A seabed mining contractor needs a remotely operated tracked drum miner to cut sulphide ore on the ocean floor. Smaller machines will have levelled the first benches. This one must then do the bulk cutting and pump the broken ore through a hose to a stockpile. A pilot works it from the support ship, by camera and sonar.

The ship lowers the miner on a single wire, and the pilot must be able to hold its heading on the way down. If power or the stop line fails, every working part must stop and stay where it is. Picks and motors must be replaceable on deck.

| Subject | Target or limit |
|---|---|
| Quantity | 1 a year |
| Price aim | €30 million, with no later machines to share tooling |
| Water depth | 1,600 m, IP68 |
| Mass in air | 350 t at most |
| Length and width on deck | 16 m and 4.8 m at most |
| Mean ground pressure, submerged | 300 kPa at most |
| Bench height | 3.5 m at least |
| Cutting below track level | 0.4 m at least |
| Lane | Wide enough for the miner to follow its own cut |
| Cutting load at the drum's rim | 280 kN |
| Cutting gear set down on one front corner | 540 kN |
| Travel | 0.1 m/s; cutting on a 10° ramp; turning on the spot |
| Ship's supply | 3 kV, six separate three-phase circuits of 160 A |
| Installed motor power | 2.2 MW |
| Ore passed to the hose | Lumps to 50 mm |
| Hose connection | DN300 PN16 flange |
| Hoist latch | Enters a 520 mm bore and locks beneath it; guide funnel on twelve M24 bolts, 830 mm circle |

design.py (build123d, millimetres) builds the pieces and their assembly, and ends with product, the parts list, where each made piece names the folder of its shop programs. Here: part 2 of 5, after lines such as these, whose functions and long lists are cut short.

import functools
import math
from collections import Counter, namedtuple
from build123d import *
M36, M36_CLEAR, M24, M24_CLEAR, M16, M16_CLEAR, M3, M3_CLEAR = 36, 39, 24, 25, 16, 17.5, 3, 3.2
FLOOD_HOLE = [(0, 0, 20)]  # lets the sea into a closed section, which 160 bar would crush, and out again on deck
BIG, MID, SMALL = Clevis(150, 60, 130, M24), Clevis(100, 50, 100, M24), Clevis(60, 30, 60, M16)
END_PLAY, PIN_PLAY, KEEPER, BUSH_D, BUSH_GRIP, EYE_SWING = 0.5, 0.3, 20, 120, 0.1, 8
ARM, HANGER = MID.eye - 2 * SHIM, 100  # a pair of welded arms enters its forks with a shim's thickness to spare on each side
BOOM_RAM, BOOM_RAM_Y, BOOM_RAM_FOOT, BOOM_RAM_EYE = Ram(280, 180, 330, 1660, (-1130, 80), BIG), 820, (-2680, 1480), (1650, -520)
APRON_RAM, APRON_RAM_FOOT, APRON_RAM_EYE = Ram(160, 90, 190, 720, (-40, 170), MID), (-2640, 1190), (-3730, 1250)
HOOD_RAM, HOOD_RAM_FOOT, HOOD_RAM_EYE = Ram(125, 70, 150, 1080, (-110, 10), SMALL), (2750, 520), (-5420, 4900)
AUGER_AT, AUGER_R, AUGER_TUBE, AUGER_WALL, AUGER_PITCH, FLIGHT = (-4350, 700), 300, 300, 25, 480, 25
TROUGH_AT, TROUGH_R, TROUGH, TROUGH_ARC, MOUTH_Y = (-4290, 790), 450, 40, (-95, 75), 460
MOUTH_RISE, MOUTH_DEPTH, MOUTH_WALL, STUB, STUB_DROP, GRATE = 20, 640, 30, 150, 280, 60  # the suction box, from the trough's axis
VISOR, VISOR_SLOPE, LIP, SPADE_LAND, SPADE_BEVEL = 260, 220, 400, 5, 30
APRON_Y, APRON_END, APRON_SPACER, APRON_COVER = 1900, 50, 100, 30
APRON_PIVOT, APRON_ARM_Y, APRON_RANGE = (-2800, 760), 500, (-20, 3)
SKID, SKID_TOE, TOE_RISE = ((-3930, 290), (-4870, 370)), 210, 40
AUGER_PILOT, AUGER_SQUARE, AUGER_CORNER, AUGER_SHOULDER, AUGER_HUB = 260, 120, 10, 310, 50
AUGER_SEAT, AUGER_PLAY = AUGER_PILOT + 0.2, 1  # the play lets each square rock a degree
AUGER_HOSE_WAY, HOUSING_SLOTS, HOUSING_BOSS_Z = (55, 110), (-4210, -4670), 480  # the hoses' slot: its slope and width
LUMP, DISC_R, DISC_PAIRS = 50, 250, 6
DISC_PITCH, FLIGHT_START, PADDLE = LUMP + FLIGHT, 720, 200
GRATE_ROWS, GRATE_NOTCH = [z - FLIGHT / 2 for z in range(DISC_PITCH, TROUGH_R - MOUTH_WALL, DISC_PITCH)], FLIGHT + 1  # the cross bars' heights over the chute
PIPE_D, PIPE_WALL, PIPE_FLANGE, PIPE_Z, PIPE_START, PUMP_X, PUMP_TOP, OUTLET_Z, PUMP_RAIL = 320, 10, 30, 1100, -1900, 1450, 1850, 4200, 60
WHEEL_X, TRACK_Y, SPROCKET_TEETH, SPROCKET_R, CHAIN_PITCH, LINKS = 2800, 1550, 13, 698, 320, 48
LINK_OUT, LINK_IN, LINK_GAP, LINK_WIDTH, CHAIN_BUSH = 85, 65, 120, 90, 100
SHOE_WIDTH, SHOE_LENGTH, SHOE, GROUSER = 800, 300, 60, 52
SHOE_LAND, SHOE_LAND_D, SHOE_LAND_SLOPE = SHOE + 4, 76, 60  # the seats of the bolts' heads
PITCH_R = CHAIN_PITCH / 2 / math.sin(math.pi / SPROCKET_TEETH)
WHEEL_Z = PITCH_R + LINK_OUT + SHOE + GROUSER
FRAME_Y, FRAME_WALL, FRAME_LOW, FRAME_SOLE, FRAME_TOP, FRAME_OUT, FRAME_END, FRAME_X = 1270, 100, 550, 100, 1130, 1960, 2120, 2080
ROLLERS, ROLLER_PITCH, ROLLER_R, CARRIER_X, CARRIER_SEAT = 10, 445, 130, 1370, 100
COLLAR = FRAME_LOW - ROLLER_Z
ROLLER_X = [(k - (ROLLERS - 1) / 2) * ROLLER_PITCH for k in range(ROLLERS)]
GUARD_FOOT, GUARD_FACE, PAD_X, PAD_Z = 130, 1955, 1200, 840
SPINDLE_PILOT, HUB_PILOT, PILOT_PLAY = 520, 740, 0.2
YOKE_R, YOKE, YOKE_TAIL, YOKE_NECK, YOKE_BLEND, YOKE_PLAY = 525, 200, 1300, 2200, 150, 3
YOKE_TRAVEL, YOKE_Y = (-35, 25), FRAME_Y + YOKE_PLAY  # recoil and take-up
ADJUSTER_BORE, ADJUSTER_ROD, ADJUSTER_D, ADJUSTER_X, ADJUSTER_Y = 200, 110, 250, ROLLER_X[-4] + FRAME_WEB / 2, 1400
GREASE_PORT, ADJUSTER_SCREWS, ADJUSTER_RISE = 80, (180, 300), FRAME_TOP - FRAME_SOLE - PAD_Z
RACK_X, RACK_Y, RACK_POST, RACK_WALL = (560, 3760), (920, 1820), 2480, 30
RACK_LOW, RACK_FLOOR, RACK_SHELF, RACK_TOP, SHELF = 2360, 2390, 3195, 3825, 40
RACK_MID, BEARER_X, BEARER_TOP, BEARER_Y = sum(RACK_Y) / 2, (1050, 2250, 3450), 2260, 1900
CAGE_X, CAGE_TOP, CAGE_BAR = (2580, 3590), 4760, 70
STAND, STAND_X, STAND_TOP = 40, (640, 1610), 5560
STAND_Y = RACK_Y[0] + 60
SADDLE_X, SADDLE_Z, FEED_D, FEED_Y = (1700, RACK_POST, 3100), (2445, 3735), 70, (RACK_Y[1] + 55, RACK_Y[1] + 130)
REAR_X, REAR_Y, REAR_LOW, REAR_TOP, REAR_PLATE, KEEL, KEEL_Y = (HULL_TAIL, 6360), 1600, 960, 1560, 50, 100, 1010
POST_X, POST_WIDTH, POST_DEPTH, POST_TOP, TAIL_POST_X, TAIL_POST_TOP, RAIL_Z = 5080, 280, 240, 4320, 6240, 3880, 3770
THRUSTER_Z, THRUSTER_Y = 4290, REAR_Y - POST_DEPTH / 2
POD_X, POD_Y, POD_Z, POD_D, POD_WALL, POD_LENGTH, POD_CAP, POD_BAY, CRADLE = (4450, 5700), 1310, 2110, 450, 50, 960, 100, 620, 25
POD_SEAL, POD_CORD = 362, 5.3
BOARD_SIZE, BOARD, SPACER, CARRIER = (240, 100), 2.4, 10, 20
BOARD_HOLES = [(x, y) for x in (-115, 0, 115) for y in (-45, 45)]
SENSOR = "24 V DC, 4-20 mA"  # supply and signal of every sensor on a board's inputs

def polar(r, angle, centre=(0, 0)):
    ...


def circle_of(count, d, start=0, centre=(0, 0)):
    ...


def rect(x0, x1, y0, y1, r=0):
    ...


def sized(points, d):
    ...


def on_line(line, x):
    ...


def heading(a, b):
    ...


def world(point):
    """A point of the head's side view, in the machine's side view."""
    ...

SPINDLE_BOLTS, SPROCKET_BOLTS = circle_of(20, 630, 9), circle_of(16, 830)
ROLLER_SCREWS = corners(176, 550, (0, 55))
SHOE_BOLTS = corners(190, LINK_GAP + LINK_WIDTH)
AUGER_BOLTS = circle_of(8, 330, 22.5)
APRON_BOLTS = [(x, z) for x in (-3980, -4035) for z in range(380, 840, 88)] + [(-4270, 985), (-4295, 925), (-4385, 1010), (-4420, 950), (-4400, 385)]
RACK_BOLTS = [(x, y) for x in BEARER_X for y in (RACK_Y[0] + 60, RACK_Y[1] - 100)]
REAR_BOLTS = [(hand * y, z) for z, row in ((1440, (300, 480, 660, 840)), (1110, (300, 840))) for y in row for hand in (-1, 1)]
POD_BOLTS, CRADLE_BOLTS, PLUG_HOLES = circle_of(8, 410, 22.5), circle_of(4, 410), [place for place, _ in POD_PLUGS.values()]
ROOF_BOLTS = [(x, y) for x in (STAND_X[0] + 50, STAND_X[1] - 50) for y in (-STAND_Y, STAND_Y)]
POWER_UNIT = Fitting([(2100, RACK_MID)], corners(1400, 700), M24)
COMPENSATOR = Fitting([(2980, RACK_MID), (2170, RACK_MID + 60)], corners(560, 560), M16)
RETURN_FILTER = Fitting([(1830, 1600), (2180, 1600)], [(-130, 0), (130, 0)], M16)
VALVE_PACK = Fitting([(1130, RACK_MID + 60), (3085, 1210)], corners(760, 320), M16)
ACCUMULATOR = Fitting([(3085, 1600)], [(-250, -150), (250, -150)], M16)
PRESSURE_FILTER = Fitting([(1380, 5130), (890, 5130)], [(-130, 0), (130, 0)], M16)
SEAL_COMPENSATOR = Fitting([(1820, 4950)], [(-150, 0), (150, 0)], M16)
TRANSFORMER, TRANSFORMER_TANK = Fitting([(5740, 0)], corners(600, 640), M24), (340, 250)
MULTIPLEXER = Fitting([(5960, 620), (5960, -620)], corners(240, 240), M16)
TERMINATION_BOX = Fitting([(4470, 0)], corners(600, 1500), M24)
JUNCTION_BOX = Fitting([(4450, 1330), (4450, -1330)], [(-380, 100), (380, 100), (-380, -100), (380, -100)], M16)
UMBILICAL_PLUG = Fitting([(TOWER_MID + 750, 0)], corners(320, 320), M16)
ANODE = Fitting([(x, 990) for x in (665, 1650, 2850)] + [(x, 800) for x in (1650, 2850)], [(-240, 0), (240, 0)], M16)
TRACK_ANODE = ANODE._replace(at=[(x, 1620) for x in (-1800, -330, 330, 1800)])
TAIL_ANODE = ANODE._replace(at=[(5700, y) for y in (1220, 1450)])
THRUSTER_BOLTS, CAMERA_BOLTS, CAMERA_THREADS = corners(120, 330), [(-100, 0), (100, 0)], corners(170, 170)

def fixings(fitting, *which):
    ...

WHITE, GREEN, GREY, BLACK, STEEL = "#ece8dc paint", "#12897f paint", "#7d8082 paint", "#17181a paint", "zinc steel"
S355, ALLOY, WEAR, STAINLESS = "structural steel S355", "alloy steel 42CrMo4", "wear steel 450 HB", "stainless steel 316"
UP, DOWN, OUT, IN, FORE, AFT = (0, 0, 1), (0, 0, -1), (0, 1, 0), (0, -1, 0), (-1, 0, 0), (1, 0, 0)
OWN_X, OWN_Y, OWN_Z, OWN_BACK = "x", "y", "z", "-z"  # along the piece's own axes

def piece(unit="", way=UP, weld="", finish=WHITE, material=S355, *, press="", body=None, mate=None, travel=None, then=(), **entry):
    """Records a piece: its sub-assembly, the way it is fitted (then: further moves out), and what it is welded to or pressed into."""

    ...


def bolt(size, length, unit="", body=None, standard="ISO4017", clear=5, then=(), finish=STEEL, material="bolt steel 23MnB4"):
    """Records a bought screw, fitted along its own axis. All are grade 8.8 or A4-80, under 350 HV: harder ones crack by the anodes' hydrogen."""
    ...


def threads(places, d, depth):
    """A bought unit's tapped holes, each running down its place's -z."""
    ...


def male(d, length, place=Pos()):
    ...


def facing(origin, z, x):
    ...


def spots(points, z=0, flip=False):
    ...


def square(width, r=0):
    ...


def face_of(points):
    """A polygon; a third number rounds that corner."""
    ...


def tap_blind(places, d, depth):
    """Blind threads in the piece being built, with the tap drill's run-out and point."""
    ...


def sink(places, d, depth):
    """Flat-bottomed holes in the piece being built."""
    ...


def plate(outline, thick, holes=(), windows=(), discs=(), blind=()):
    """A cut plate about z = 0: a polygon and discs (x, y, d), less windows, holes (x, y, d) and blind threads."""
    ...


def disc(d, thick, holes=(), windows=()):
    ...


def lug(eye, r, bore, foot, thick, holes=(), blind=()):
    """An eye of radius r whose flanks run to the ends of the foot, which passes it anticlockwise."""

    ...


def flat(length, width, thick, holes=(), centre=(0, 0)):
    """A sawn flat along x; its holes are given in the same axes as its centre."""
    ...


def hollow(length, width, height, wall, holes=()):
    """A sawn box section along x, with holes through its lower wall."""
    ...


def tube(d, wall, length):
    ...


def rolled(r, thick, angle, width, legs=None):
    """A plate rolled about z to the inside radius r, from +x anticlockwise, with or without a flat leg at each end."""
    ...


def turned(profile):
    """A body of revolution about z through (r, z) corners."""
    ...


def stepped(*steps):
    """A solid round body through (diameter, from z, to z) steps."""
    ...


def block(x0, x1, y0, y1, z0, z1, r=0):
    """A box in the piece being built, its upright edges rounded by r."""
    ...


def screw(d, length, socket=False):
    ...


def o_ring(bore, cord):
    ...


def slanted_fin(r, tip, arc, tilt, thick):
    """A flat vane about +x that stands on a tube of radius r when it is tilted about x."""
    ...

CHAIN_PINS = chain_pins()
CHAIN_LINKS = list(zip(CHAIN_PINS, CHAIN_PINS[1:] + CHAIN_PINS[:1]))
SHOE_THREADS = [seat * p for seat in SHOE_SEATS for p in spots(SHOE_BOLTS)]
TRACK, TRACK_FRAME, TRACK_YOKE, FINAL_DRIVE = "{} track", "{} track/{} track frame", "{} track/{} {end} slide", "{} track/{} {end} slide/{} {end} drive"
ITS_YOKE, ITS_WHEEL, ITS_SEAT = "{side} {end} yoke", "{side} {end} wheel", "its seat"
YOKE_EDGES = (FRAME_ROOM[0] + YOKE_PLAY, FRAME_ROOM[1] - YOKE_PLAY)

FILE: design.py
@piece(TRACK_FRAME, UP, "Frame back, Frame web, Yoke web")
def make_frame_top():
    ports = [(hand * (ADJUSTER_X + run), ADJUSTER_Y, d) for hand in (-1, 1) for run, d in ((GREASE_PORT, M36_CLEAR), *[(run, M24_CLEAR) for run in ADJUSTER_SCREWS])]
    return flat(2 * FRAME_X, FRAME_OUT - FRAME_Y, FRAME_SOLE, ports + sized(fixings(TRACK_ANODE), M16), (0, (FRAME_Y + FRAME_OUT) / 2))


@piece(TRACK_FRAME, OUT, "Frame sole, Frame top")
def make_frame_cover():
    return flat(4460, 580, 40)


@piece(TRACK_FRAME, OUT, "Frame cover")
def make_cover_pad():
    return plate([(-2280, 520), (-960, 520), (-960, 1180), (-2280, 1180)], 60)


@piece(TRACK_FRAME, FORE, "Cover pad")
def make_cover_edge():
    return flat(620, 100, 50)


@piece(TRACK_FRAME, UP, "Frame top")
def make_carrier_seat():
    return plate(rect(-140, 140, -280, 400, 20), CARRIER_SEAT, sized(ROLLER_SCREWS, M24))


@piece(TRACK_FRAME, UP, "Frame cover")
def make_carrier_guard():
    return plate([(-600, 1100), (600, 1100), (600, 1330), (400, 1530), (-400, 1530), (-600, 1330)], 30, windows=[[(-500, 1160, 30), (500, 1160, 30), (500, 1290), (340, 1450), (-340, 1450), (-500, 1290)]])


@piece(TRACK_FRAME, OUT, "Carrier guard")
def make_carrier_flap():
    return flat(780, 140, 20)


@piece(TRACK_FRAME, DOWN, "Frame sole")
def make_roller_guard():
    end = ROLLER_X[-1] - 135
    outline = [(0, GUARD_FOOT), (end + 70, GUARD_FOOT), (end + 70, 210), (end, 260), (end, FRAME_LOW), (0, FRAME_LOW)]
    return plate(outline, 30, windows=[rect(x - 135, x + 135, 245, 700, 80) for x in ROLLER_X[ROLLERS // 2:-1]])


@piece(TRACK_FRAME, OUT, "Roller guard")
def make_guard_toe():
    return flat(2 * ROLLER_X[-1] - 130, 55, 20)


@piece(TRACK_FRAME, OUT, "Roller guard")
def make_guard_rib():
    return plate([(0, 20), (50, 20), (22, 380), (0, 380)], 20)


ROLLER_UNIT = dict(material=ALLOY, bought="oil-filled double-flange track roller, 260 mm tread, with end collars and its own compensator")
ROLLER_BLADDER = (40, 90)  # the compensator's pocket, open to the sea at the axle's inboard end


@piece(TRACK, OWN_Z, finish=GREEN, travel=900, grams=95e3, **ROLLER_UNIT)
def make_roller_axle():
    """x points to the frame and z inboard."""
    with BuildPart() as part:
        add(stepped((100, -390, 270)))
        for low, high in ((-390, -270), (170, 270)):
            with BuildSketch(Plane.XY.offset(low)):
                add(face_of([(COLLAR, -125), (COLLAR, 125), (-120, 125, 100), (-120, -125, 100)]))
            extrude(amount=high - low)
        seats = [Pos(COLLAR - 60, x, -y) * Rot(0, -90, 0) for x, y in ROLLER_SCREWS]
        sink(seats, M24_CLEAR, 60)
        sink([seat * Pos(0, 0, 250) for seat in seats], 42, 250)
        sink([Pos(0, 0, high)], *ROLLER_BLADDER)
    return part.part


@piece(TRACK, finish=GREEN, body="{copy}", mate="Roller axle", grams=105e3, **ROLLER_UNIT)
def make_roller_shell():
    flange, tread = ROLLER_R + 20, LINK_GAP / 2 + LINK_WIDTH + 8
    return turned([(50.1, -169), (flange, -169), (flange, -tread), (ROLLER_R, -tread), (ROLLER_R, tread), (flange, tread), (flange, 169), (50.1, 169)])


@piece(TRACK, OWN_Z, finish=STEEL, material="bolt steel 23MnB4", travel=290, bought="socket cap screw M24 x 100, grade 8.8", threads=male(M24, 100))
def make_roller_screw():
    return screw(M24, 100, socket=True)


# Slide and drive plate are welded along both edges into a neck of 300 x 374, and tempered. With half of the machine on the sprocket, and
# 1,770 kN in the chain 227 off its middle, the neck bears 280 MPa, and 370 in a skid turn, of 500 at yield.
YOKE_FOOT = [(YOKE_NECK, YOKE_EDGES[1], YOKE_BLEND), (YOKE_TAIL, YOKE_EDGES[1], 20), (YOKE_TAIL, YOKE_EDGES[0], 20), (YOKE_NECK, YOKE_EDGES[0], YOKE_BLEND)]


@piece(TRACK_YOKE, material=ALLOY, body=ITS_YOKE)
def make_yoke_slide():
    studs = [facing((YOKE_TAIL, PAD_Z, hand * (ADJUSTER_Y - YOKE_Y - YOKE / 2)), FORE, UP) for hand in (-1, 1)]  # for either hand
    return lug((WHEEL_X, WHEEL_Z), YOKE_R, 940, YOKE_FOOT, YOKE, blind=(studs, M24, 40))


@piece(TRACK_YOKE, IN, "Yoke slide", body=ITS_YOKE)
def make_drive_plate():  # its bore takes the chain's pull off the bolts; the clamped faces stay bare
    holes = [(WHEEL_X + x, WHEEL_Z + z, M36_CLEAR) for x, z in SPINDLE_BOLTS]
    return lug((WHEEL_X, WHEEL_Z), YOKE_R, SPINDLE_PILOT + PILOT_PLAY, YOKE_FOOT, FRAME_WALL, holes)


# The drives' peak pull of 1,620 kN and 150 kN of tension make 565 bar in the adjuster; a stone in the chain pushes it back on its gas.
# The sea presses on the whole piston, so the gas is charged for the depth and the cold of the site.
ADJUSTER_UNIT = dict(material=ALLOY, bought="track adjuster: grease-filled linear actuator, 200 bore, 60 stroke, 700 bar, self-locking, with a push rod ball-jointed at both ends and a 1,035 bar nitrogen recoil chamber charged to 1,900 kN over the sea's thrust")
ADJUSTER_REACH, ADJUSTER_PISTON, ADJUSTER_FOOT, ROD_SWING = YOKE_TAIL - ADJUSTER_X, (200, 290), (170, 40), 10
GREASE_SEAT, *ADJUSTER_SEATS = (facing((ADJUSTER_RISE, 0, run), AFT, UP) for run in (GREASE_PORT, *ADJUSTER_SCREWS))


@piece(TRACK_YOKE, OWN_BACK, finish=GREEN, travel=100, grams=140e3, threads=threads([GREASE_SEAT, *ADJUSTER_SEATS], M24, 45), **ADJUSTER_UNIT)
def make_adjuster_barrel():  # butts on the frame's web, and hangs on two bolts of its own; x is up and z toward the wheel
    floor, gland = (end + way for end, way in zip(ADJUSTER_PISTON, YOKE_TRAVEL))
    with BuildPart() as part:
        add(stepped((ADJUSTER_D, 0, ADJUSTER_REACH - 110)))
        block(0, ADJUSTER_RISE, -35, 35, GREASE_PORT - 35, ADJUSTER_SCREWS[-1] + 35)
        add(stepped((ADJUSTER_BORE, floor, gland), (ADJUSTER_ROD + 2 * ROD_SWING, gland, ADJUSTER_REACH)), mode=Mode.SUBTRACT)
        sink([GREASE_SEAT, *ADJUSTER_SEATS], M24, 45)
    return part.part


@piece(TRACK_YOKE, finish="chrome", body=ITS_YOKE, mate="Adjuster barrel", grams=45e3, threads=male(M24, 32, Pos(0, 0, ADJUSTER_REACH) * Rot(180, 0, 0)), **ADJUSTER_UNIT)
def make_adjuster_rod():  # its balls, in piston and foot, swing 2 degrees, and the yoke's play asks for 1.1; drawn as one piece
    (d, thick), low = ADJUSTER_FOOT, ADJUSTER_PISTON[1]
    high = ADJUSTER_REACH - thick
    with BuildPart() as part:
        add(stepped((ADJUSTER_BORE - 0.2, *ADJUSTER_PISTON), (ADJUSTER_ROD, low, high), (d, high, ADJUSTER_REACH), (M24, ADJUSTER_REACH, ADJUSTER_REACH + 32)))
        with Locations((0, 0, low - 15), (0, 0, high - 25)):
            Sphere(ADJUSTER_ROD / 2 + 5)
    return part.part


@bolt(M24, 140, TRACK, clear=20)
def make_adjuster_bolt():
    return screw(M24, 140)


@piece(TRACK, OWN_Z, finish=STEEL, material=ALLOY, travel=200, bought="grease fill and relief valve M24, long body, with button head", grams=900, threads=male(M24, 32))
def make_grease_valve():  # seats on the barrel, and stands clear of the frame's top all round
    neck = FRAME_SOLE + 10
    with BuildPart() as part:
        add(stepped((M24, -32, 0), (30, 0, neck), (16, neck, neck + 30)))
        with BuildSketch(Plane.XY.offset(neck)):
            RegularPolygon(18, 6, major_radius=False)
        extrude(amount=15)
    return part.part


DRIVE_UNIT = dict(material="ductile iron", bought=f"planetary final drive 280:1, 300 kNm rated and 360 peak, with 320 cm3 piston motor, spring-applied brake and speed pickup ({SENSOR})")
SPROCKET, SPROCKET_SEAT = 100, TRACK_Y - 50 - YOKE_Y


@piece(FINAL_DRIVE, finish=GREEN, body=ITS_YOKE, grams=950e3, threads=threads(spots(SPINDLE_BOLTS, flip=True), M36, 56), **DRIVE_UNIT)
def make_drive_spindle():
    with BuildPart() as part:
        add(stepped((360, -145, -FRAME_WALL), (SPINDLE_PILOT, -FRAME_WALL, 0), (720, 0, 60), (500, 60, 400), (560, 400, 460)))
        chamfer(part.edges().filter_by(GeomType.CIRCLE).group_by(Axis.Z)[1].sort_by(SortBy.RADIUS)[-1], 3)
        sink(spots(SPINDLE_BOLTS, flip=True), M36, 56)
    return part.part


@piece(FINAL_DRIVE, finish=GREEN, body=ITS_WHEEL, mate="Drive spindle", grams=1.4e6, threads=threads(spots(SPROCKET_BOLTS, SPROCKET_SEAT), M36, 60), **DRIVE_UNIT)
def make_drive_hub():
    with BuildPart() as part:
        add(stepped((720, 62, SPROCKET_SEAT - 60), (920, SPROCKET_SEAT - 60, SPROCKET_SEAT), (HUB_PILOT, SPROCKET_SEAT, 520), (620, 520, 760)))
        chamfer(part.edges().sort_by(Axis.Z)[-1], 20)
        chamfer(part.edges().filter_by(GeomType.CIRCLE).group_by(Axis.Z)[-3].sort_by(SortBy.RADIUS)[-1], 3)
        sink(spots(circle_of(2, 440, 60), 760), 40, 8)  # oil plugs
        add(stepped((500.4, 60, 399.5), (562, 399.5, 461)), mode=Mode.SUBTRACT)
        sink(spots(SPROCKET_BOLTS, SPROCKET_SEAT), M36, 60)
        with BuildSketch(Plane.XY.offset(520)), PolarLocations(342, 24):
            RegularPolygon(20, 6, rotation=30)
        extrude(amount=20)
    return part.part


@bolt(M36, 150, TRACK_YOKE, ITS_YOKE, clear=400)
def make_spindle_bolt():
    return screw(M36, 150)


@piece(FINAL_DRIVE, OUT, finish=GREEN, material=WEAR, body=ITS_WHEEL, travel=600)
def make_sprocket():  # centred by its bore; the clamped faces stay bare
    root, seat = PITCH_R - CHAIN_BUSH / 2, CHAIN_BUSH / 2
    gap = [(root, 37, seat), (root, -37, seat), (PITCH_R + 80, -98), (PITCH_R + 80, 98)]
    gaps = [[(*polar(math.hypot(x, y), heading((0, 0), (x, y)) + 360 * k / SPROCKET_TEETH), *r) for x, y, *r in gap] for k in range(SPROCKET_TEETH)]
    return disc(2 * SPROCKET_R, SPROCKET, [(0, 0, HUB_PILOT + PILOT_PLAY), *sized(SPROCKET_BOLTS, M36_CLEAR)], gaps)


@bolt(M36, 150, FINAL_DRIVE, ITS_WHEEL, clear=850)
def make_sprocket_bolt():
    return screw(M36, 150)

@piece(TRACK, "wound", finish=BLACK, material=ALLOY, bought=f"sealed and lubricated track chain, {LINKS} links of {CHAIN_PITCH} mm pitch", grams=3.5e6, threads=threads(SHOE_THREADS, M36, 52))
def make_track_chain():
    def rim(reach):
        """The corners of the links' edges, that far outside the pins."""
        points = []
        for (a, b), (_, c) in zip(CHAIN_LINKS, CHAIN_LINKS[1:] + CHAIN_LINKS[:1]):
            turn = (heading(b, c) - heading(a, b) + 180) % 360 - 180
            points.append(polar(reach / math.cos(math.radians(turn / 2)), heading(a, b) + turn / 2 - 90, b))
        return points

    with BuildPart() as part:
        with BuildSketch(Plane.XY.offset(LINK_GAP / 2), Plane.XY.offset(-LINK_GAP / 2 - LINK_WIDTH)):
            add(face_of(rim(LINK_OUT)))
            add(face_of(rim(-LINK_IN)), mode=Mode.SUBTRACT)
        extrude(amount=LINK_WIDTH)
        with Locations(*CHAIN_PINS):
            Cylinder(CHAIN_BUSH / 2, LINK_GAP)
        sink(SHOE_THREADS, M36, 52)
    return part.part


def shoe_casting(stock=0):
    """The shoe before its holes are drilled, with that much stock on its sole, its crest and the bolts' lands."""
    crest, draft = SHOE + GROUSER + stock, 3
    half = [(SHOE_LENGTH, -stock), (SHOE_LENGTH, SHOE), (38, SHOE, 20), (25, crest)]
    with BuildPart() as part:
        with BuildSketch(Plane.XY.offset(-stock)):
            flare = 2 * stock * math.tan(math.radians(draft))
            Rectangle(SHOE_LENGTH + flare, SHOE_WIDTH + flare)
        extrude(amount=crest + stock, taper=draft)
        fillet(part.edges().group_by(Axis.Z)[1], 20)
        with BuildSketch(Plane.XZ):
            add(face_of(half + [(-x, *rest) for x, *rest in reversed(half)]))
        extrude(amount=SHOE_WIDTH, both=True, mode=Mode.INTERSECT)
        with BuildSketch(Plane.XY.offset(SHOE)), Locations(*SHOE_BOLTS):
            Circle(SHOE_LAND_D / 2)
        extrude(amount=SHOE_LAND + stock - SHOE, taper=SHOE_LAND_SLOPE)
    return part.part


@piece(TRACK, OWN_Z, finish=BLACK, material=ALLOY, travel=1000)
def make_track_shoe():  # quenched and tempered to 34 HRC, 900 MPa at yield: 610 with a quarter of the machine on its edge. Sole and lands are ground, and stay bare
    with BuildPart() as part:
        add(shoe_casting())
        sink(spots(SHOE_BOLTS, SHOE_LAND), M36_CLEAR, SHOE_LAND)
    return part.part


@bolt(M36, 110, TRACK, clear=900)
def make_shoe_bolt():
    return screw(M36, 110)


@bolt(M36, 200, clear=270, then=[(650, 0, 0), (0, 0, 1585), (0, -250, 0)])  # brought in through the deck's manholes
def make_pad_bolt():  # 370 kN of its 490 with half of the machine on one sprocket in a skid turn
    return screw(M36, 200)


# ---------------------------------------------------------------- rear frame
REAR, REAR_HALF, REAR_CLEAR = "rear frame", (REAR_X[1] - REAR_X[0]) / 2, REAR_TOP - REAR_LOW - 2 * REAR_PLATE


def rear_floor(k, *fittings):
    """A front (0) or rear (1) quarter of a floor."""
    start = REAR_X[0] + k * REAR_HALF
    flood_hole = (start + REAR_HALF / 2, KEEL_Y - 130, 120)
    return plate(rect(start, start + REAR_HALF, 0, REAR_Y), REAR_PLATE, [flood_hole, *[(x, y, f.bolt) for f in fittings for x, y in fixings(f) if y > 0 and start < x < start + REAR_HALF]])


@piece(REAR, UP, "Rear sole")
def make_rear_sole():
    return rear_floor(0, JUNCTION_BOX)


@piece(REAR, UP, "Rear sole, Tail sole")
def make_tail_sole():
    return rear_floor(1, TAIL_ANODE)


@piece(REAR, UP, "Rear sole")
def make_rear_flange():
    return flat(2 * REAR_Y, REAR_CLEAR, REAR_PLATE, sized(REAR_BOLTS, M36), (0, (REAR_LOW + REAR_TOP) / 2))


@piece(REAR, UP, "Rear sole, Tail sole, Rear flange")
def make_rear_keel():
    return flat(2 * REAR_HALF - 2 * REAR_PLATE, REAR_CLEAR, KEEL)


@piece(REAR, UP, "Rear sole, Tail sole, Rear keel")
def make_rear_web():
    return flat(REAR_Y - KEEL_Y - KEEL / 2, REAR_CLEAR, REAR_PLATE)


@piece(REAR, UP, "Tail sole, Rear keel")
def make_tail_plate():
    return flat(2 * (KEEL_Y + KEEL / 2), REAR_CLEAR, REAR_PLATE)


@piece(REAR, UP, "Rear flange, Rear keel, Rear web, Rear floor")
def make_rear_floor():
    return rear_floor(0, TERMINATION_BOX)


@piece(REAR, UP, "Rear keel, Rear web, Tail plate, Rear floor, Tail floor")
def make_tail_floor():
    return rear_floor(1, TRANSFORMER, MULTIPLEXER)


@piece(REAR, UP, "Rear floor, Tail floor")
def make_post_face():
    heights = (1770, 2030, 2360, 2610, 2930, 3190, 3550, 3830, 4150)
    return plate(rect(-POST_WIDTH / 2, POST_WIDTH / 2, REAR_TOP, POST_TOP), 30, [(0, z, 160) for z in heights])


@piece(REAR, UP, "Rear floor, Tail floor, Post face")
def make_post_side():
    return flat(POST_TOP - REAR_TOP, POST_DEPTH - 30, 30)


@piece(REAR, UP, "Post face, Post side")
def make_post_cap():
    return plate(rect(-210, 210, -160, 160, 20), 30)


@piece(REAR, UP, "Post cap")
def make_gantry_beam():
    return hollow(2 * REAR_Y, POST_WIDTH, 320, 16)


@piece(REAR, UP, "Gantry beam")
def make_gantry_eye():
    return lug((0, 110), 85, 70, [(-130, 0), (130, 0)], 40)


@piece(REAR, UP, "Tail floor")
def make_tail_post():
    return hollow(TAIL_POST_TOP - REAR_TOP, POST_DEPTH, POST_DEPTH, 16, FLOOD_HOLE)


@piece(REAR, UP, "Tail post")
def make_thruster_seat():
    return plate(rect(-130, 130, -200, 200, 20), 25, [(0, 0, 100), *sized(THRUSTER_BOLTS, M16_CLEAR)])


@piece(REAR, UP, "Rear floor, Tail floor")
def make_pod_upright():
    return hollow(RAIL_Z - 50 - REAR_TOP, 80, 80, 10, FLOOD_HOLE)


@piece(REAR, OUT, "Pod upright")
def make_pod_cradle():
    return plate(rect(-POD_BAY / 2, POD_BAY / 2, -245, 245, 30), CRADLE, [(0, 0, 300), *sized(POD_BOLTS, 30), *sized(CRADLE_BOLTS, M16_CLEAR)])


@piece(REAR, IN, "Pod upright")
def make_pod_rail():
    return hollow(REAR_X[1] - REAR_X[0] - 40, 100, 100, 10)


@piece(REAR, AFT, "Tail post")
def make_tail_rail():
    return hollow(2 * (REAR_Y - POST_DEPTH), 120, 120, 10, FLOOD_HOLE)


@bolt(M36, 200, clear=25, then=[(0, -250, 0)])
def make_rear_bolt():
    return screw(M36, 200)


def on_feet(fitting, thick, margin=40):
    """The base plate of a bought unit, in the piece being built."""
    xs, ys = zip(*fitting.holes)
    block(min(xs) - margin, max(xs) + margin, min(ys) - margin, max(ys) + margin, 0, thick, 15)
    sink(spots(fitting.holes, thick), {M16: M16_CLEAR, M24: M24_CLEAR}[fitting.bolt], thick)


def own_compensator(x, z, d, height):
    """The bellows housing on an oil-filled unit's lid, in the piece being built."""
    add(Pos(x, 0, z) * stepped((d, 0, 15), (d - 40, 15, height)))


@piece(way=AFT, material=STAINLESS, travel=1300, bought="oil-filled subsea transformer-rectifier, 3 kV AC to 2 x 24 V DC 60 A, with back-up battery and its own compensator", grams=750e3)
def make_transformer():
    with BuildPart() as part:
        on_feet(TRANSFORMER, 40)
        block(-TRANSFORMER_TANK[0], TRANSFORMER_TANK[0], -TRANSFORMER_TANK[1], TRANSFORMER_TANK[1], 40, 1150, 60)
        block(-370, 370, -280, 280, 1150, 1190, 80)
        with Locations((0, 0, 600)), GridLocations(1, 110, 1, 4):
            Box(780, 20, 900)
        own_compensator(0, 1190, 400, 300)
    return part.part


@piece(material=STAINLESS, travel=3200, bought="oil-filled umbilical termination box for six separate 3 kV three-phase circuits to 160 A, each with a stop contactor and an earth-fault relay; with fibre splices and its own compensator", grams=2.2e6)
def make_termination_box():
    with BuildPart() as part:
        on_feet(TERMINATION_BOX, 40)
        block(-330, 330, -660, 660, 40, 1350, 60)
        block(-360, 360, -690, 690, 1350, 1390, 80)
        own_compensator(0, 1390, 560, 350)
    return part.part


@piece(way=OUT, finish=GREY, material=STAINLESS, bought="oil-filled subsea junction box, 24 V DC 40 A, 18 fused power and data sockets, with two-channel stop relay and its own compensator", grams=160e3)
def make_junction_box():
    with BuildPart() as part:
        on_feet(JUNCTION_BOX, 20, 30)
        block(-340, 340, -150, 150, 20, 400, 20)
        with Locations(*[(x, 0, z) for x in range(-275, 300, 110) for z in (110, 210, 310)]):
            Cylinder(28, 380, rotation=(90, 0, 0))
        own_compensator(0, 400, 280, 80)
    return part.part


@piece(finish="aluminium", material="titanium grade 2", travel=900, bought="subsea fibre multiplexer in a 3,000 m bottle: four Gigabit Ethernet and four RS-485 ports, 24 V DC 30 W", grams=45e3)
def make_multiplexer():
    with BuildPart() as part:
        on_feet(MULTIPLEXER, 20, 30)
        add(stepped((240, 20, 60), (220, 60, 560), (240, 560, 600)))
    return part.part


@piece(finish="blackened steel", material=STAINLESS, bought="umbilical connector, six 3 kV three-phase circuits to 160 A, two stop pairs and twelve fibres, with two outlets a side", grams=190e3)
def make_umbilical_plug():
    with BuildPart() as part:
        on_feet(UMBILICAL_PLUG, 20, 30)
        add(stepped((340, 20, 300), (240, 300, 400)))
        with Locations((-60, 0, 150), (60, 0, 150)):
            Cylinder(50, 400, rotation=(90, 0, 0))
    return part.part


@piece(ITS_SEAT, OWN_Z, body="{host}", finish="aluminium", material="aluminium A356", travel=150, bought="aluminium-zinc-indium anode, 12 kg, on a steel strap", grams=14e3)
def make_anode():  # 28 of them give 28 A, against the 20 A that the scoured tracks, drum and auger draw
    with BuildPart() as part:
        on_feet(ANODE, 20, 30)
        extrude(Pos(0, 0, 20) * face_of(rect(-200, 200, -65, 65, 30)), 90, taper=8)
    return part.part


@bolt(M16, 45, ITS_SEAT, "{host}", clear=20)
def make_anode_bolt():
    return screw(M16, 45)


@bolt(M24, 80)
def make_foot_bolt():
    return screw(M24, 80)


@bolt(M16, 45, clear=20)
def make_box_bolt():
    return screw(M16, 45)


THRUSTER_HEIGHT = THRUSTER_Z - TAIL_POST_TOP - 25
THRUSTER_UNIT = dict(material="aluminium 6061-T6", bought="ducted hydraulic thruster, 600 mm, 55 kW")


@piece(finish="#c9a92c plastic", grams=130e3, threads=threads(spots(THRUSTER_BOLTS, flip=True), M16, 28), **THRUSTER_UNIT)
def make_thruster_duct():
    axis = Pos(0, 0, THRUSTER_HEIGHT) * Rot(0, 90, 0)
    with BuildPart() as part:
        block(-110, 110, -195, 195, 0, 30, 15)
        block(-100, 100, -70, 70, 30, 70)
        add(axis * turned([(305, -60), (325, -170), (350, -170, 8), (350, 170, 8), (325, 170), (305, 60)]))
        add(axis * stepped((150, -260, -30), (40, -30, 60), (60, 60, 75)))
        with Locations(axis * Pos(0, 0, -110)), PolarLocations(195, 3, 60):
            Box(260, 16, 70)
        sink(spots(THRUSTER_BOLTS, flip=True), M16, 28)
    return part.part


@piece(finish="chrome", body="{side} thruster", mate="Thruster duct", grams=14e3, **THRUSTER_UNIT)
def make_propeller():
    with BuildPart() as part:
        add(turned([(20.1, -29), (70, -29), (70, 59), (20.1, 59)]))
        blade = plate([(55, -30), (285, -85, 40), (285, 85, 40), (55, 30)], 10)
        add([Pos(0, 0, 15) * Rot(0, 0, 90 * k) * Rot(25, 0, 0) * blade for k in range(4)])
    return part.part


@bolt(M16, 50)
def make_thruster_bolt():
    return screw(M16, 50)


# ---------------------------------------------------------------- electronics pods
POD, POD_BASE, POD_CAN = "pod {n}", "pod {n}/pod base {n}", "pod {n}/pod can {n}"
POD_GROOVE = (POD_SEAL + 0.6, POD_SEAL + 14.4, 4.1)
BOARD_Z = POD_CAP + 170


@piece(POD_BASE, material=STAINLESS)
def make_pod_cap():  # ground on both faces, for the tube's O-ring and the connectors'
    inner, outer, depth = POD_GROOVE
    with BuildPart() as part:
        add(disc(POD_D, POD_CAP, sized(POD_BOLTS, M16_CLEAR) + sized(PLUG_HOLES, M24)))
        tap_blind(spots(CRADLE_BOLTS, -POD_CAP / 2, flip=True), M16, 32)
        with BuildSketch(Plane.XY.offset(POD_CAP / 2)):
            Circle(outer / 2)
            Circle(inner / 2, mode=Mode.SUBTRACT)
        extrude(amount=-depth, mode=Mode.SUBTRACT)
    return part.part


@piece(POD_BASE, UP, "Pod cap", "steel", STAINLESS)
def make_board_carrier():
    return plate(rect(-135, 135, POD_CAP, BOARD_Z + 80), CARRIER, [(x, BOARD_Z + y, M3) for x, y in BOARD_HOLES])


@piece(POD_BASE, OWN_Z, finish="white plastic", material="PA6", travel=30, bought="nylon spacer 3.2 x 6 x 10", grams=0.3)
def make_board_spacer():
    return tube(6, 1.4, SPACER)


@piece(POD_BASE, OWN_Z, finish="green plastic", material="FR4", travel=40)
def make_valve_driver_board():
    with BuildPart() as part:
        with BuildSketch():
            RectangleRounded(*BOARD_SIZE, 3)
            with Locations(*BOARD_HOLES):
                Circle(M3_CLEAR / 2, mode=Mode.SUBTRACT)
        extrude(amount=BOARD)
    return part.part


@bolt(M3, 20, POD_BASE, standard="ISO4762")
def make_board_screw():
    return screw(M3, 20, socket=True)


@piece(POD_BASE, OWN_Z, finish="chrome", material=STAINLESS, travel=60, bought="subsea bulkhead connector M24 with face O-ring, 24 pins, 10 A, five key positions", grams=350, threads=male(M24, 35))
def make_pod_connector():
    with BuildPart() as part:
        add(stepped((M24, -35, 0), (34, 0, 90)))
        with BuildSketch():
            RegularPolygon(18, 6, major_radius=False)
        extrude(amount=45)
    return part.part


@piece(POD, finish="black rubber", material="rubber NBR", travel=400, bought=f"ORING {POD_SEAL}x{POD_CORD}")
def make_pod_seal():
    return o_ring(POD_SEAL, POD_CORD)


@piece(POD_CAN, material=STAINLESS)
def make_pod_tube():
    with BuildPart() as part:
        add(tube(POD_D, POD_WALL, POD_LENGTH))
        tap_blind(spots(POD_BOLTS, -POD_LENGTH / 2, flip=True), M16, 32)
    return part.part


@piece(POD_CAN, UP, "Pod tube", material=STAINLESS)
def make_pod_lid():
    return disc(POD_D, POD_CAP)


@piece(POD_CAN, UP, "Pod lid", material=STAINLESS)
def make_pod_eye():
    return lug((0, 55), 42, 40, [(-70, 0), (70, 0)], 20)


@bolt(M16, 130, POD, standard="ISO4762", finish="chrome", material=STAINLESS)
def make_pod_bolt():
    return screw(M16, 130, socket=True)


@bolt(M16, 50, clear=85, finish="chrome", material=STAINLESS)
def make_cradle_bolt():
    return screw(M16, 50)


# ---------------------------------------------------------------- racks
RACK, RACK_FRAME = "{} rack", "{} rack/{} rack frame"
RACK_LENGTH, RACK_WIDTH, RACK_CENTRE = RACK_X[1] - RACK_X[0], RACK_Y[1] - RACK_Y[0], sum(RACK_X) / 2
RACK_EAVE, CAGE_WIDTH = RACK_TOP - SHELF, RACK_WIDTH - 20


@piece(RACK_FRAME)
def make_rack_floor():
    return flat(RACK_LENGTH, RACK_WIDTH, RACK_FLOOR - RACK_LOW, sized(RACK_BOLTS, M24_CLEAR) + sized(fixings(POWER_UNIT), M24), (RACK_CENTRE, RACK_MID))


def rack_face(end, post):
    """One bay of the rack's outer face; its windows are round toward the rack's end."""
    a, b = end + math.copysign(110, post - end), post - math.copysign(55, post - end)
    lower = [(a, RACK_FLOOR + 110, 220), (b, RACK_FLOOR + 110, 20), (b, RACK_SHELF - 60, 20), (a, RACK_SHELF - 60, 20)]
    upper = [(a, RACK_SHELF + 40, 20), (b, RACK_SHELF + 40, 20), (b, RACK_EAVE - 100, 20), (a, RACK_EAVE - 100, 220)]
    return plate(rect(end, post, RACK_FLOOR, RACK_EAVE), RACK_WALL, [(a + 10, z, 40) for z in (RACK_FLOOR + 90, RACK_EAVE - 85)], [lower, upper])


@piece(RACK_FRAME, UP, "Rack floor")
def make_rack_front_face():
    return rack_face(RACK_X[0], RACK_POST)


@piece(RACK_FRAME, UP, "Rack floor, Rack front face")
def make_rack_rear_face():
    return rack_face(RACK_X[1], RACK_POST)


@piece(RACK_FRAME, UP, "Rack floor, Rack front face, Rack rear face")
def make_rack_end():
    a, b = RACK_Y[0], RACK_Y[1] - RACK_WALL
    windows = [rect(a + 90, b - 70, RACK_FLOOR + 110, RACK_SHELF - 70, 80), rect(a + 90, b - 70, RACK_SHELF + 50, RACK_EAVE - 100, 80)]
    return plate(rect(a, b, RACK_FLOOR, RACK_EAVE), RACK_WALL, windows=windows)


@piece(RACK_FRAME, IN, "Rack end, Rack front face, Rack rear face")
def make_rack_shelf():
    holes = sized(fixings(COMPENSATOR, 0) + fixings(RETURN_FILTER) + fixings(VALVE_PACK, 0), M16)
    return flat(RACK_LENGTH - 2 * RACK_WALL, RACK_WIDTH - RACK_WALL, SHELF, holes, (RACK_CENTRE, RACK_MID - RACK_WALL / 2))


@piece(RACK_FRAME, UP, "Rack end, Rack front face, Rack rear face")
def make_rack_roof():
    return flat(RACK_LENGTH, RACK_WIDTH, SHELF, sized(fixings(COMPENSATOR, 1) + fixings(ACCUMULATOR) + fixings(VALVE_PACK, 1), M16), (RACK_CENTRE, RACK_MID))


@piece(RACK_FRAME, OUT, "Rack front face, Rack rear face")
def make_feed_saddle():  # carries both turns of the blue feed
    room = FEED_D / 2 + 3
    outline = [(RACK_Y[1], -room - 15), (FEED_Y[1] + room + 15, -room - 15, 45), (FEED_Y[1] + room + 15, room + 15, 45), (RACK_Y[1], room + 15)]
    return plate(outline, 15, windows=[rect(FEED_Y[0] - room, FEED_Y[1] + room, -room, room, 30)])


@piece(RACK_FRAME, UP, "Rack roof")
def make_cage_post():
    return hollow(CAGE_TOP - 15 - RACK_TOP, CAGE_BAR, CAGE_BAR, 8, FLOOD_HOLE)


@piece(RACK_FRAME, UP, "Cage post")
def make_cage_rail():
    return hollow(CAGE_X[1] - CAGE_X[0] - 2 * CAGE_BAR, CAGE_BAR, CAGE_BAR, 8, FLOOD_HOLE)


@piece(RACK_FRAME, UP, "Cage post")
def make_cage_tie():
    return hollow(CAGE_WIDTH - 2 * CAGE_BAR, CAGE_BAR, CAGE_BAR, 8, FLOOD_HOLE)


@piece(RACK_FRAME, UP, "Cage post")
def make_cage_roof():
    return plate(rect(*CAGE_X, -CAGE_WIDTH / 2, CAGE_WIDTH / 2), 15)


@piece(RACK_FRAME, UP, "Rack roof")
def make_filter_stand():
    a, b = STAND_X
    outline = [(a, RACK_TOP), (b + 130, RACK_TOP), (b + 130, 4480), (b, 4480), (b, STAND_TOP), (a, STAND_TOP)]
    windows = [rect(a + 90, b - 90, RACK_TOP + 110, 4330, 50), rect(a + 90, b - 90, 5280, STAND_TOP - 90, 40)]
    tops = [Pos(x, STAND_TOP, 0) * Rot(-90, 0, 0) for x, y in ROOF_BOLTS if y > 0]
    return plate(outline, STAND, sized(fixings(PRESSURE_FILTER), M16), windows, blind=(tops, M16, 32))


@piece(RACK_FRAME, UP, "Filter stand")
def make_compensator_bracket():
    outline = [(STAND_X[1], 4480, 15), (2020, 4480), (2020, 5480), (1960, 5480), (1960, 5150), (STAND_X[1], 5150)]
    return plate(outline, STAND, sized(fixings(SEAL_COMPENSATOR), M16))


@piece(RACK, IN, finish=GREEN, material="cast iron", bought="subsea hydraulic power unit: oil-filled 250 kW 3 kV motor with piston pumps and compensated reservoir, 500 l/min at 280 bar", grams=3.6e6)
def make_power_unit():
    with BuildPart() as part:
        for x in (-700, 700):
            block(x - 90, x + 90, -390, 390, 0, 40)
            block(x - 60, x + 60, -130, 130, 40, 260)
        add(Pos(0, 0, 370) * Rot(0, 90, 0) * stepped((420, -1350, -1000), (660, -1000, -940), (620, -940, 320), (660, 320, 380), (460, 380, 560), (380, 560, 1000), (300, 1000, 1080), (350, 1080, 1500)))
        for x in (620, 1140):
            block(x, x + 300, -150, 150, 370, 640, 20)
        sink(spots(POWER_UNIT.holes, 40), M24_CLEAR, 40)
    return part.part


@bolt(M24, 70, RACK, clear=130)
def make_power_unit_bolt():
    return screw(M24, 70)


@piece(RACK, IN, finish="black rubber", material="aluminium 6061-T6", travel=1100, bought=f"bellows oil compensator, 80 l, 0.5 bar, with level sensor ({SENSOR})", grams=120e3)
def make_compensator():
    with BuildPart() as part:
        on_feet(COMPENSATOR, 20, 30)
        folds = [p for z in range(40, 340, 75) for p in ((270, z), (325, z + 25), (325, z + 50))]
        add(turned([(0, 20), (270, 20), *folds, (270, 340), (310, 340), (310, 370), (60, 370), (60, 430), (0, 430)]))
    return part.part


@piece(RACK, IN, finish=GREEN, material="ductile iron", travel=1100, bought="hydraulic return filter, 500 l/min", grams=55e3)
def make_return_filter():
    with BuildPart() as part:
        on_feet(RETURN_FILTER, 20, 30)
        add(stepped((170, 20, 340), (220, 340, 430), (90, 430, 460)))
    return part.part


@piece(RACK, IN, finish="blackened steel", material="aluminium 6061-T6", travel=1100, bought="oil-filled valve pack, five spring-centred 4/3 proportional valves with two coils each, 24 V DC 0.8 A, 280 bar, with relief valve and its own compensator", grams=320e3)
def make_valve_pack():
    with BuildPart() as part:
        on_feet(VALVE_PACK, 20, 30)
        block(-340, 340, -190, 190, 20, 200, 10)
        block(-320, 320, -150, 150, 200, 420, 50)
        with Locations((0, 0, 110)), GridLocations(80, 1, 8, 1):
            Cylinder(22, 440, rotation=(90, 0, 0))
        own_compensator(0, 420, 240, 80)
    return part.part


@piece(RACK, OUT, finish=GREEN, material=ALLOY, bought="hydraulic piston accumulator, 25 l, 350 bar, on brackets", grams=150e3)
def make_accumulator():
    with BuildPart() as part:
        block(-300, 300, -185, 100, 0, 20, 15)
        for x in (-250, 250):
            block(x - 30, x + 30, -90, 90, 20, 160)
        add(Pos(0, 0, 230) * Rot(0, 90, 0) * stepped((90, -420, -390), (230, -390, 390), (90, 390, 420)))
        sink(spots(ACCUMULATOR.holes, 20), M16_CLEAR, 20)
    return part.part


def hung_can(fitting, *steps):
    """An upright vessel on a wall bracket; y is down the wall."""
    with BuildPart() as part:
        on_feet(fitting, 20, 35)
        block(-70, 70, -35, 35, 20, 120)
        add(Pos(0, 0, 140) * Rot(-90, 0, 0) * stepped(*steps))
    return part.part


@piece(RACK, OUT, finish=GREEN, material="ductile iron", bought="hydraulic pressure filter, 420 bar, long bowl", grams=85e3)
def make_long_filter():
    return hung_can(PRESSURE_FILTER, (190, -110, 80), (160, 80, 700), (80, 700, 740))


@piece(RACK, OUT, finish=GREEN, material="ductile iron", bought="hydraulic pressure filter, 420 bar, short bowl", grams=55e3)
def make_short_filter():
    return hung_can(PRESSURE_FILTER, (190, -110, 80), (160, 80, 300), (80, 300, 340))


@piece(RACK, OUT, finish="blackened steel", material="aluminium 6061-T6", bought="spring oil compensator, 13 l, 0.7 bar", grams=30e3)
def make_seal_compensator():
    return hung_can(SEAL_COMPENSATOR, (230, -360, -180), (200, -180, 120), (150, 120, 370))


@bolt(M16, 45, RACK, clear=40)
def make_fitting_bolt():
    return screw(M16, 45)


@bolt(M24, 80, clear=125)
def make_rack_bolt():
    return screw(M24, 80)


@bolt(M24, 80, then=[(0, -400, 0)])
def make_inner_rack_bolt():
    return screw(M24, 80)


@piece()
def make_stand_roof():
    return plate(rect(STAND_X[0] - 40, STAND_X[1] + 40, -STAND_Y - 80, STAND_Y + 80, 40), 20, sized(ROOF_BOLTS, M16_CLEAR))


@bolt(M16, 45)
def make_roof_bolt():
    return screw(M16, 45)


# ---------------------------------------------------------------- pins and cylinders
PIN_HEAD, PIN_THREAD = (30, 15), 50  # the head's excess in diameter, its thickness; depth of the keeper's thread
PIN_STOP, ITS_WELDMENT = 20, "its weldment"


def grip(clevis):
    return clevis.eye + 2 * (clevis.lug + END_PLAY)


def pin_flat(clevis):
    return clevis.d / 2 + 3


def pin(clevis):
    """A flat on its head lies against a stop on the lug, so that it stands still there and only the bush or bearing turns."""
    r, head, length = (clevis.d - PIN_PLAY) / 2, (clevis.d + PIN_HEAD[0]) / 2, grip(clevis)
    with BuildPart() as part:
        add(turned([(0, -length), (r - 3, -length), (r, 3 - length), (r, 0), (head, 0), (head, PIN_HEAD[1] - 2), (head - 2, PIN_HEAD[1]), (0, PIN_HEAD[1])]))
        tap_blind([Location((0, 0, -length), (180, 0, 0))], clevis.bolt, PIN_THREAD)
        extrude(face_of(rect(pin_flat(clevis), 2 * head, -head, head)), PIN_HEAD[1], mode=Mode.SUBTRACT)
    return part.part


@piece(ITS_WELDMENT, OWN_Z, "Ram foot lug, Apron lug, Apron ram lug, Ram eye lug, Nose rib, Hood hinge lug, Hood ram lug, Hood horn", body="{host}", travel=30)
def make_pin_stop():
    return flat(60, PIN_STOP, PIN_HEAD[1])


def keeper(clevis):
    return disc(clevis.d + PIN_HEAD[0], KEEPER, [(0, 0, {M24: M24_CLEAR, M16: M16_CLEAR}[clevis.bolt])])


def ram_eye(clevis, z):
    """In the piece being built: an eye, and the wider inner ring of the spherical bearing that lets it tilt between the lugs."""
    with Locations((0, 0, z)):
        Cylinder(0.93 * clevis.d, clevis.eye - 2 * EYE_SWING, rotation=(90, 0, 0))
        Cylinder(0.6 * clevis.d, clevis.eye, rotation=(90, 0, 0))
        Cylinder(clevis.d / 2, clevis.eye, rotation=(90, 0, 0), mode=Mode.SUBTRACT)


def ram_barrel(ram):
    """Along z from the foot's pin; x is the side with the feed pipe and the counterbalance valve."""
    d, base, gland = ram.clevis.d, 1.3 * ram.clevis.d + 10, 0.4 * ram.bore
    front = ram.length - gland
    with BuildPart() as part:
        add(stepped((ram.barrel, base, front - gland), (1.12 * ram.barrel, front - gland, ram.length)))
        block(-0.7 * d, 0.7 * d, EYE_SWING - ram.clevis.eye / 2, ram.clevis.eye / 2 - EYE_SWING, 0, base)
        ram_eye(ram.clevis, 0)
        with BuildSketch(Plane.XY.offset(ram.length)), PolarLocations(0.46 * ram.barrel, 12):  # the gland's bolts
            RegularPolygon(0.055 * ram.barrel, 6)
        extrude(amount=0.04 * ram.barrel)
        block(0.4 * ram.barrel, 0.68 * ram.barrel, -0.18 * ram.barrel, 0.18 * ram.barrel, base + d, base + d + 0.5 * ram.barrel)
        with Locations((0.535 * ram.barrel, 0, (base + d + front) / 2)):
            Cylinder(0.05 * ram.barrel, front - base - d - gland)
        floor = front - (ram.travel[1] - ram.travel[0]) - ram.bore / 4
        add(stepped((ram.bore, floor, front), (ram.rod + 0.2, front, ram.length)), mode=Mode.SUBTRACT)
    return part.part


def ram_rod(ram, reach):
    d, piston = ram.clevis.d, ram.length - 0.4 * ram.bore - ram.travel[1]
    with BuildPart() as part:
        add(stepped((ram.bore - 0.2, piston - ram.bore / 4, piston), (ram.rod, piston, reach - 1.25 * d), (ram.clevis.eye - 2 * EYE_SWING - 2, reach - 1.25 * d, reach - 0.6 * d)))
        ram_eye(ram.clevis, reach)
    return part.part


BOOM_RAM_LINE, APRON_RAM_LINE, HOOD_RAM_LINE = (BOOM_RAM_FOOT, world(BOOM_RAM_EYE)), (APRON_RAM_FOOT, APRON_RAM_EYE), (world(HOOD_RAM_FOOT), HOOD_RAM_EYE)


def cylinder(ram):
    return dict(material=ALLOY, bought=f"hydraulic cylinder {ram.bore}/{ram.rod} x {ram.travel[1] - ram.travel[0]}, 280 bar, with sealed self-lubricating spherical bearings in both eyes, counterbalance valve and in-rod transducer ({SENSOR})")


@piece(way=(-0.59, 0, -0.81), finish=GREEN, body="{side} boom barrel", travel=560, then=[(-1500, 0, 0)], grams=440e3, **cylinder(BOOM_RAM))
def make_boom_ram_barrel():
    return ram_barrel(BOOM_RAM)


@piece(finish="chrome", body="{side} boom rod", mate="Boom ram barrel", grams=345e3, **cylinder(BOOM_RAM))
def make_boom_ram_rod():
    return ram_rod(BOOM_RAM, math.dist(*BOOM_RAM_LINE))


@piece(way=OWN_X, finish=GREEN, body="{side} apron barrel", travel=500, grams=110e3, **cylinder(APRON_RAM))
def make_apron_ram_barrel():
    return ram_barrel(APRON_RAM)


@piece(finish="chrome", body="{side} apron rod", mate="Apron ram barrel", grams=40e3, **cylinder(APRON_RAM))
def make_apron_ram_rod():
    return ram_rod(APRON_RAM, math.dist(*APRON_RAM_LINE))


@piece(way=OWN_X, finish=GREEN, body="hood barrel", travel=400, grams=95e3, **cylinder(HOOD_RAM))
def make_hood_ram_barrel():
    return ram_barrel(HOOD_RAM)


@piece(finish="chrome", body="hood rod", mate="Hood ram barrel", grams=24e3, **cylinder(HOOD_RAM))
def make_hood_ram_rod():
    return ram_rod(HOOD_RAM, math.dist(*HOOD_RAM_LINE))


@piece(way=OWN_Z, finish="chrome", material=ALLOY, body="{host}", travel=grip(BIG) + 80)
def make_large_pin():
    return pin(BIG)

@piece(way=OWN_Z, body="{host}", travel=30)
def make_large_keeper():
    return keeper(BIG)


@piece(way=OWN_Z, finish="chrome", material=ALLOY, body="{host}", travel=grip(MID) + 5)
def make_middle_pin():
    return pin(MID)


@piece(way=OWN_Z, body="{host}", travel=30)
def make_middle_keeper():
    return keeper(MID)


@piece(way=OWN_Z, finish="chrome", material=ALLOY, body="{host}", travel=grip(SMALL) + 5)
def make_small_pin():
    return pin(SMALL)


@piece(way=OWN_Z, body="{host}", travel=30)
def make_small_keeper():
    return keeper(SMALL)


@bolt(M24, 60, body="{host}")
def make_keeper_bolt():
    return screw(M24, 60)


@bolt(M16, 60, body="{host}")
def make_small_keeper_bolt():
    return screw(M16, 60)


def chamfered_ring(d, bore, low, high):
    with BuildPart() as part:
        add(turned(rect(bore / 2, d / 2, low, high)))
        chamfer(part.edges().filter_by(GeomType.CIRCLE), 1)
    return part.part


def bush():
    return chamfered_ring(BUSH_D + BUSH_GRIP, MID.d, -ARM / 2, ARM / 2)


def fork_shim(clevis, arm):
    return disc(clevis.d + 80, (clevis.eye - arm) / 2, [(0, 0, clevis.d + 1)])


@piece(way=(-1, 0, 1), finish="steel", material=STAINLESS, body="{host}", travel=200)
def make_fork_shim():  # on each side of the apron's and the hood's arms; ground to leave 0.5
    return fork_shim(MID, ARM)


# ---------------------------------------------------------------- apron and auger
APRON, APRON_FRAME, AUGER = "apron", "apron/apron frame", "apron/auger"
TROUGH_OUT = TROUGH_R + TROUGH
TROUGH_HOLE, TROUGH_EDGE, RIB_PEAK = (*TROUGH_AT, 2 * TROUGH_OUT), polar(TROUGH_R, TROUGH_ARC[1], TROUGH_AT), polar(TROUGH_OUT + 50, TROUGH_ARC[1], TROUGH_AT)
SKID_HEEL, SKID_TIP = polar(SKID_TOE, heading(*SKID[::-1]) + TOE_RISE, SKID[0]), polar(SKID_TOE, heading(*SKID) - TOE_RISE, SKID[1])
HOUSING = [on_line(SKID, -3945), (-3945, 880), (-4360, 1095, 30), (-4720, 760, 300), on_line(SKID, -4750)]
VISOR_START, MOUTH_ARC = APRON_ARM_Y + ARM / 2 + 10, (MOUTH_RISE - 90, MOUTH_RISE)
VISOR_MID = (APRON_Y + VISOR_START) / 2
MOUTH_AFT = (math.cos(math.radians(MOUTH_RISE)), 0, math.sin(math.radians(MOUTH_RISE)))


def hose_way(run, aside):
    return polar(aside, AUGER_HOSE_WAY[0] + 90, polar(run, AUGER_HOSE_WAY[0], AUGER_AT))


@piece(APRON_FRAME)
def make_mouth_floor():
    return rolled(TROUGH_R, TROUGH, MOUTH_ARC[0] - TROUGH_ARC[0], 2 * MOUTH_Y)


@piece(APRON_FRAME, OUT, "Mouth floor")
def make_trough():
    return rolled(TROUGH_R, TROUGH, TROUGH_ARC[1] - TROUGH_ARC[0], APRON_Y - MOUTH_Y)


@piece(APRON_FRAME, UP, "Trough")
def make_mouth_roof():
    return rolled(TROUGH_R, TROUGH, TROUGH_ARC[1] - MOUTH_ARC[1], 2 * MOUTH_Y)


@piece(APRON_FRAME, FORE, "Trough, Mouth floor", BLACK, WEAR, bought="weld-on single-bevel cutting edge 400 x 40, 450 HB, 3.8 m", grams=445e3)
def make_spade():
    with BuildPart() as part:
        with BuildSketch(Plane.YZ):
            edge, land = -LIP / 2, TROUGH / 2 - SPADE_LAND
            run = (TROUGH - SPADE_LAND) / math.tan(math.radians(SPADE_BEVEL))
            add(face_of([(edge, TROUGH / 2), (edge, land), (edge + run, -TROUGH / 2), (LIP / 2, -TROUGH / 2), (LIP / 2, TROUGH / 2)]))
        extrude(amount=APRON_Y, both=True)
    return part.part


@piece(APRON_FRAME, OUT, "Trough", travel=1600)
def make_apron_arm():  # also the side of the suction box
    foot = [(-3650, 1030), (-3880, 1240, 250), RIB_PEAK, TROUGH_AT, polar(TROUGH_OUT + 15, -72, TROUGH_AT), (-3480, 545)]
    return lug(APRON_PIVOT, 115, BUSH_D, foot, ARM, [TROUGH_HOLE])


@piece(APRON_FRAME, UP, "Trough, Mouth roof")
def make_trough_rib():
    eye = polar(TROUGH_OUT + 55, 66, TROUGH_AT)
    return plate([polar(TROUGH_OUT - 5, 48, TROUGH_AT), polar(TROUGH_OUT + 60, 60, TROUGH_AT), RIB_PEAK, TROUGH_AT], 50, [TROUGH_HOLE, (*eye, 38)], discs=[(*eye, 120)])


@piece(APRON_FRAME, MOUTH_AFT, "Mouth floor, Apron arm", material=WEAR)
def make_mouth_chute():  # runs on from the trough's floor without a step
    return flat(2 * MOUTH_Y, MOUTH_DEPTH, TROUGH)


@piece(APRON_FRAME, MOUTH_AFT, "Mouth roof, Apron arm")
def make_mouth_lid():
    return flat(2 * MOUTH_Y, MOUTH_DEPTH - TROUGH_R, MOUTH_WALL)


def grate_flat(length, crossings):
    """A flat of the grate, notched halfway through wherever it crosses another."""
    half = GRATE_NOTCH / 2
    return plate(rect(-length / 2, length / 2, -GRATE / 2, GRATE / 2), FLIGHT, windows=[rect(x - half, x + half, -GRATE, 0) for x in crossings])


@piece(APRON_FRAME, MOUTH_AFT, "Mouth chute, Mouth lid", GREY, WEAR, travel=500)
def make_grate_bar():  # notched from behind for the cross bars
    height = TROUGH_R - MOUTH_WALL
    return grate_flat(height, [z - height / 2 for z in GRATE_ROWS])


@piece(APRON_FRAME, MOUTH_AFT, "Grate bar, Apron arm", GREY, WEAR, travel=500)
def make_grate_cross_bar():  # all ore reaches the pump through the grate's 50 mm squares, 0.18 m2 in all
    return grate_flat(2 * MOUTH_Y, [(k + 0.5) * DISC_PITCH for k in range(-DISC_PAIRS, DISC_PAIRS)])


@piece(APRON_FRAME, MOUTH_AFT, "Mouth chute, Mouth lid, Apron arm")
def make_mouth_plate():
    return plate(rect(-MOUTH_Y, MOUTH_Y, -TROUGH_OUT, 0), MOUTH_WALL, [(0, -STUB_DROP, PIPE_D - 2 * PIPE_WALL)])


@piece(APRON_FRAME, MOUTH_AFT, "Mouth plate")
def make_mouth_stub():  # takes the suction hose
    return tube(PIPE_D, PIPE_WALL, STUB)


@piece(APRON_FRAME, (0.7, 0, 0.7), "Trough, Mouth roof")
def make_apron_ram_lug():
    return lug(APRON_RAM_EYE, 100, MID.d, [polar(TROUGH_OUT - 5, a, TROUGH_AT) for a in (66, 30)], MID.lug, [TROUGH_HOLE])


@piece(APRON_FRAME, OUT, "Trough, Spade")
def make_apron_end():
    motor = [(AUGER_AT[0] + x, AUGER_AT[1] + z, M24) for x, z in AUGER_BOLTS]
    outline = [SKID[0], SKID_HEEL, (SKID_HEEL[0], 790), (-4360, 1095, 30), (-4620, 1010, 150), (-4800, 750, 200), on_line(SKID, -4820)]
    return plate(outline, APRON_END, [(*AUGER_AT, AUGER_SEAT), *motor])


@piece(APRON_FRAME, OUT, "Apron end")
def make_motor_housing():
    slot = [hose_way(run, hand * AUGER_HOSE_WAY[1] / 2) for run, hand in ((0, -1), (600, -1), (600, 1), (0, 1))]
    return plate(HOUSING, APRON_SPACER, [(*AUGER_AT, 400), *sized(APRON_BOLTS, M16)], [slot])


@piece(APRON_FRAME, OWN_Z, "Motor housing", travel=100)
def make_housing_boss():  # for a towing eye
    return disc(90, 30, [(0, 0, M24)])


@piece(APRON_FRAME, DOWN, "Apron end, Motor housing", material=WEAR)
def make_skid():
    return flat(math.dist(*SKID), 200, 30)


@piece(APRON_FRAME, OUT, "Skid", material=WEAR)
def make_skid_toe():
    return flat(SKID_TOE, 200, 30)


@piece(APRON, OUT, finish="bronze", material="phosphor bronze", press="Apron arm", travel=200)
def make_apron_bush():  # graphite-plugged, so it needs no grease; drawn plain
    return bush()


@piece(AUGER, finish=GREY)
def make_auger_tube():
    return tube(AUGER_TUBE, AUGER_WALL, 2 * APRON_Y - 40)


@piece(AUGER, OUT, "Auger tube", GREY, WEAR, travel=2000)
def make_sizing_disc():  # they roll big lumps away from the mouth, and pass 85 under the horns
    return disc(2 * DISC_R, FLIGHT, [(0, 0, AUGER_TUBE + 0.2)])


FLIGHT_TILT = math.degrees(math.atan(AUGER_PITCH / 4 / AUGER_R))


@piece(AUGER, OWN_X, "Auger tube", GREY, WEAR, travel=450)
def make_auger_flight():  # flat half turns in place of a pressed helix
    return slanted_fin(AUGER_TUBE / 2, AUGER_R, 160, FLIGHT_TILT, FLIGHT)


@piece(AUGER, OWN_X, "Auger tube, Sizing disc", GREY, WEAR, travel=450)
def make_auger_paddle():  # where the flights end, it sweeps their ore aft and round the last disc, into the mouth
    return plate([(AUGER_TUBE / 2, 0), (AUGER_R, 0, 20), (AUGER_R, PADDLE - 60), (AUGER_TUBE / 2, PADDLE)], FLIGHT)


@piece(AUGER, OUT, "Auger tube", GREY, travel=400)
def make_auger_hub():
    return disc(AUGER_TUBE - 2 * AUGER_WALL - 0.2, AUGER_HUB, windows=[square(AUGER_SQUARE + AUGER_PLAY, AUGER_CORNER)])


@piece(APRON_FRAME, FORE, "Trough, Trough rib, Apron arm")
def make_apron_horn():  # 585 above the spade: with its motors drawn, the auger comes out forward between them
    return plate([TROUGH_EDGE, RIB_PEAK, (-4270, 1290, 100), (-4610, 980, 20), (-4580, 950), (-4500, 1005), (-4400, 1035)], ARM)
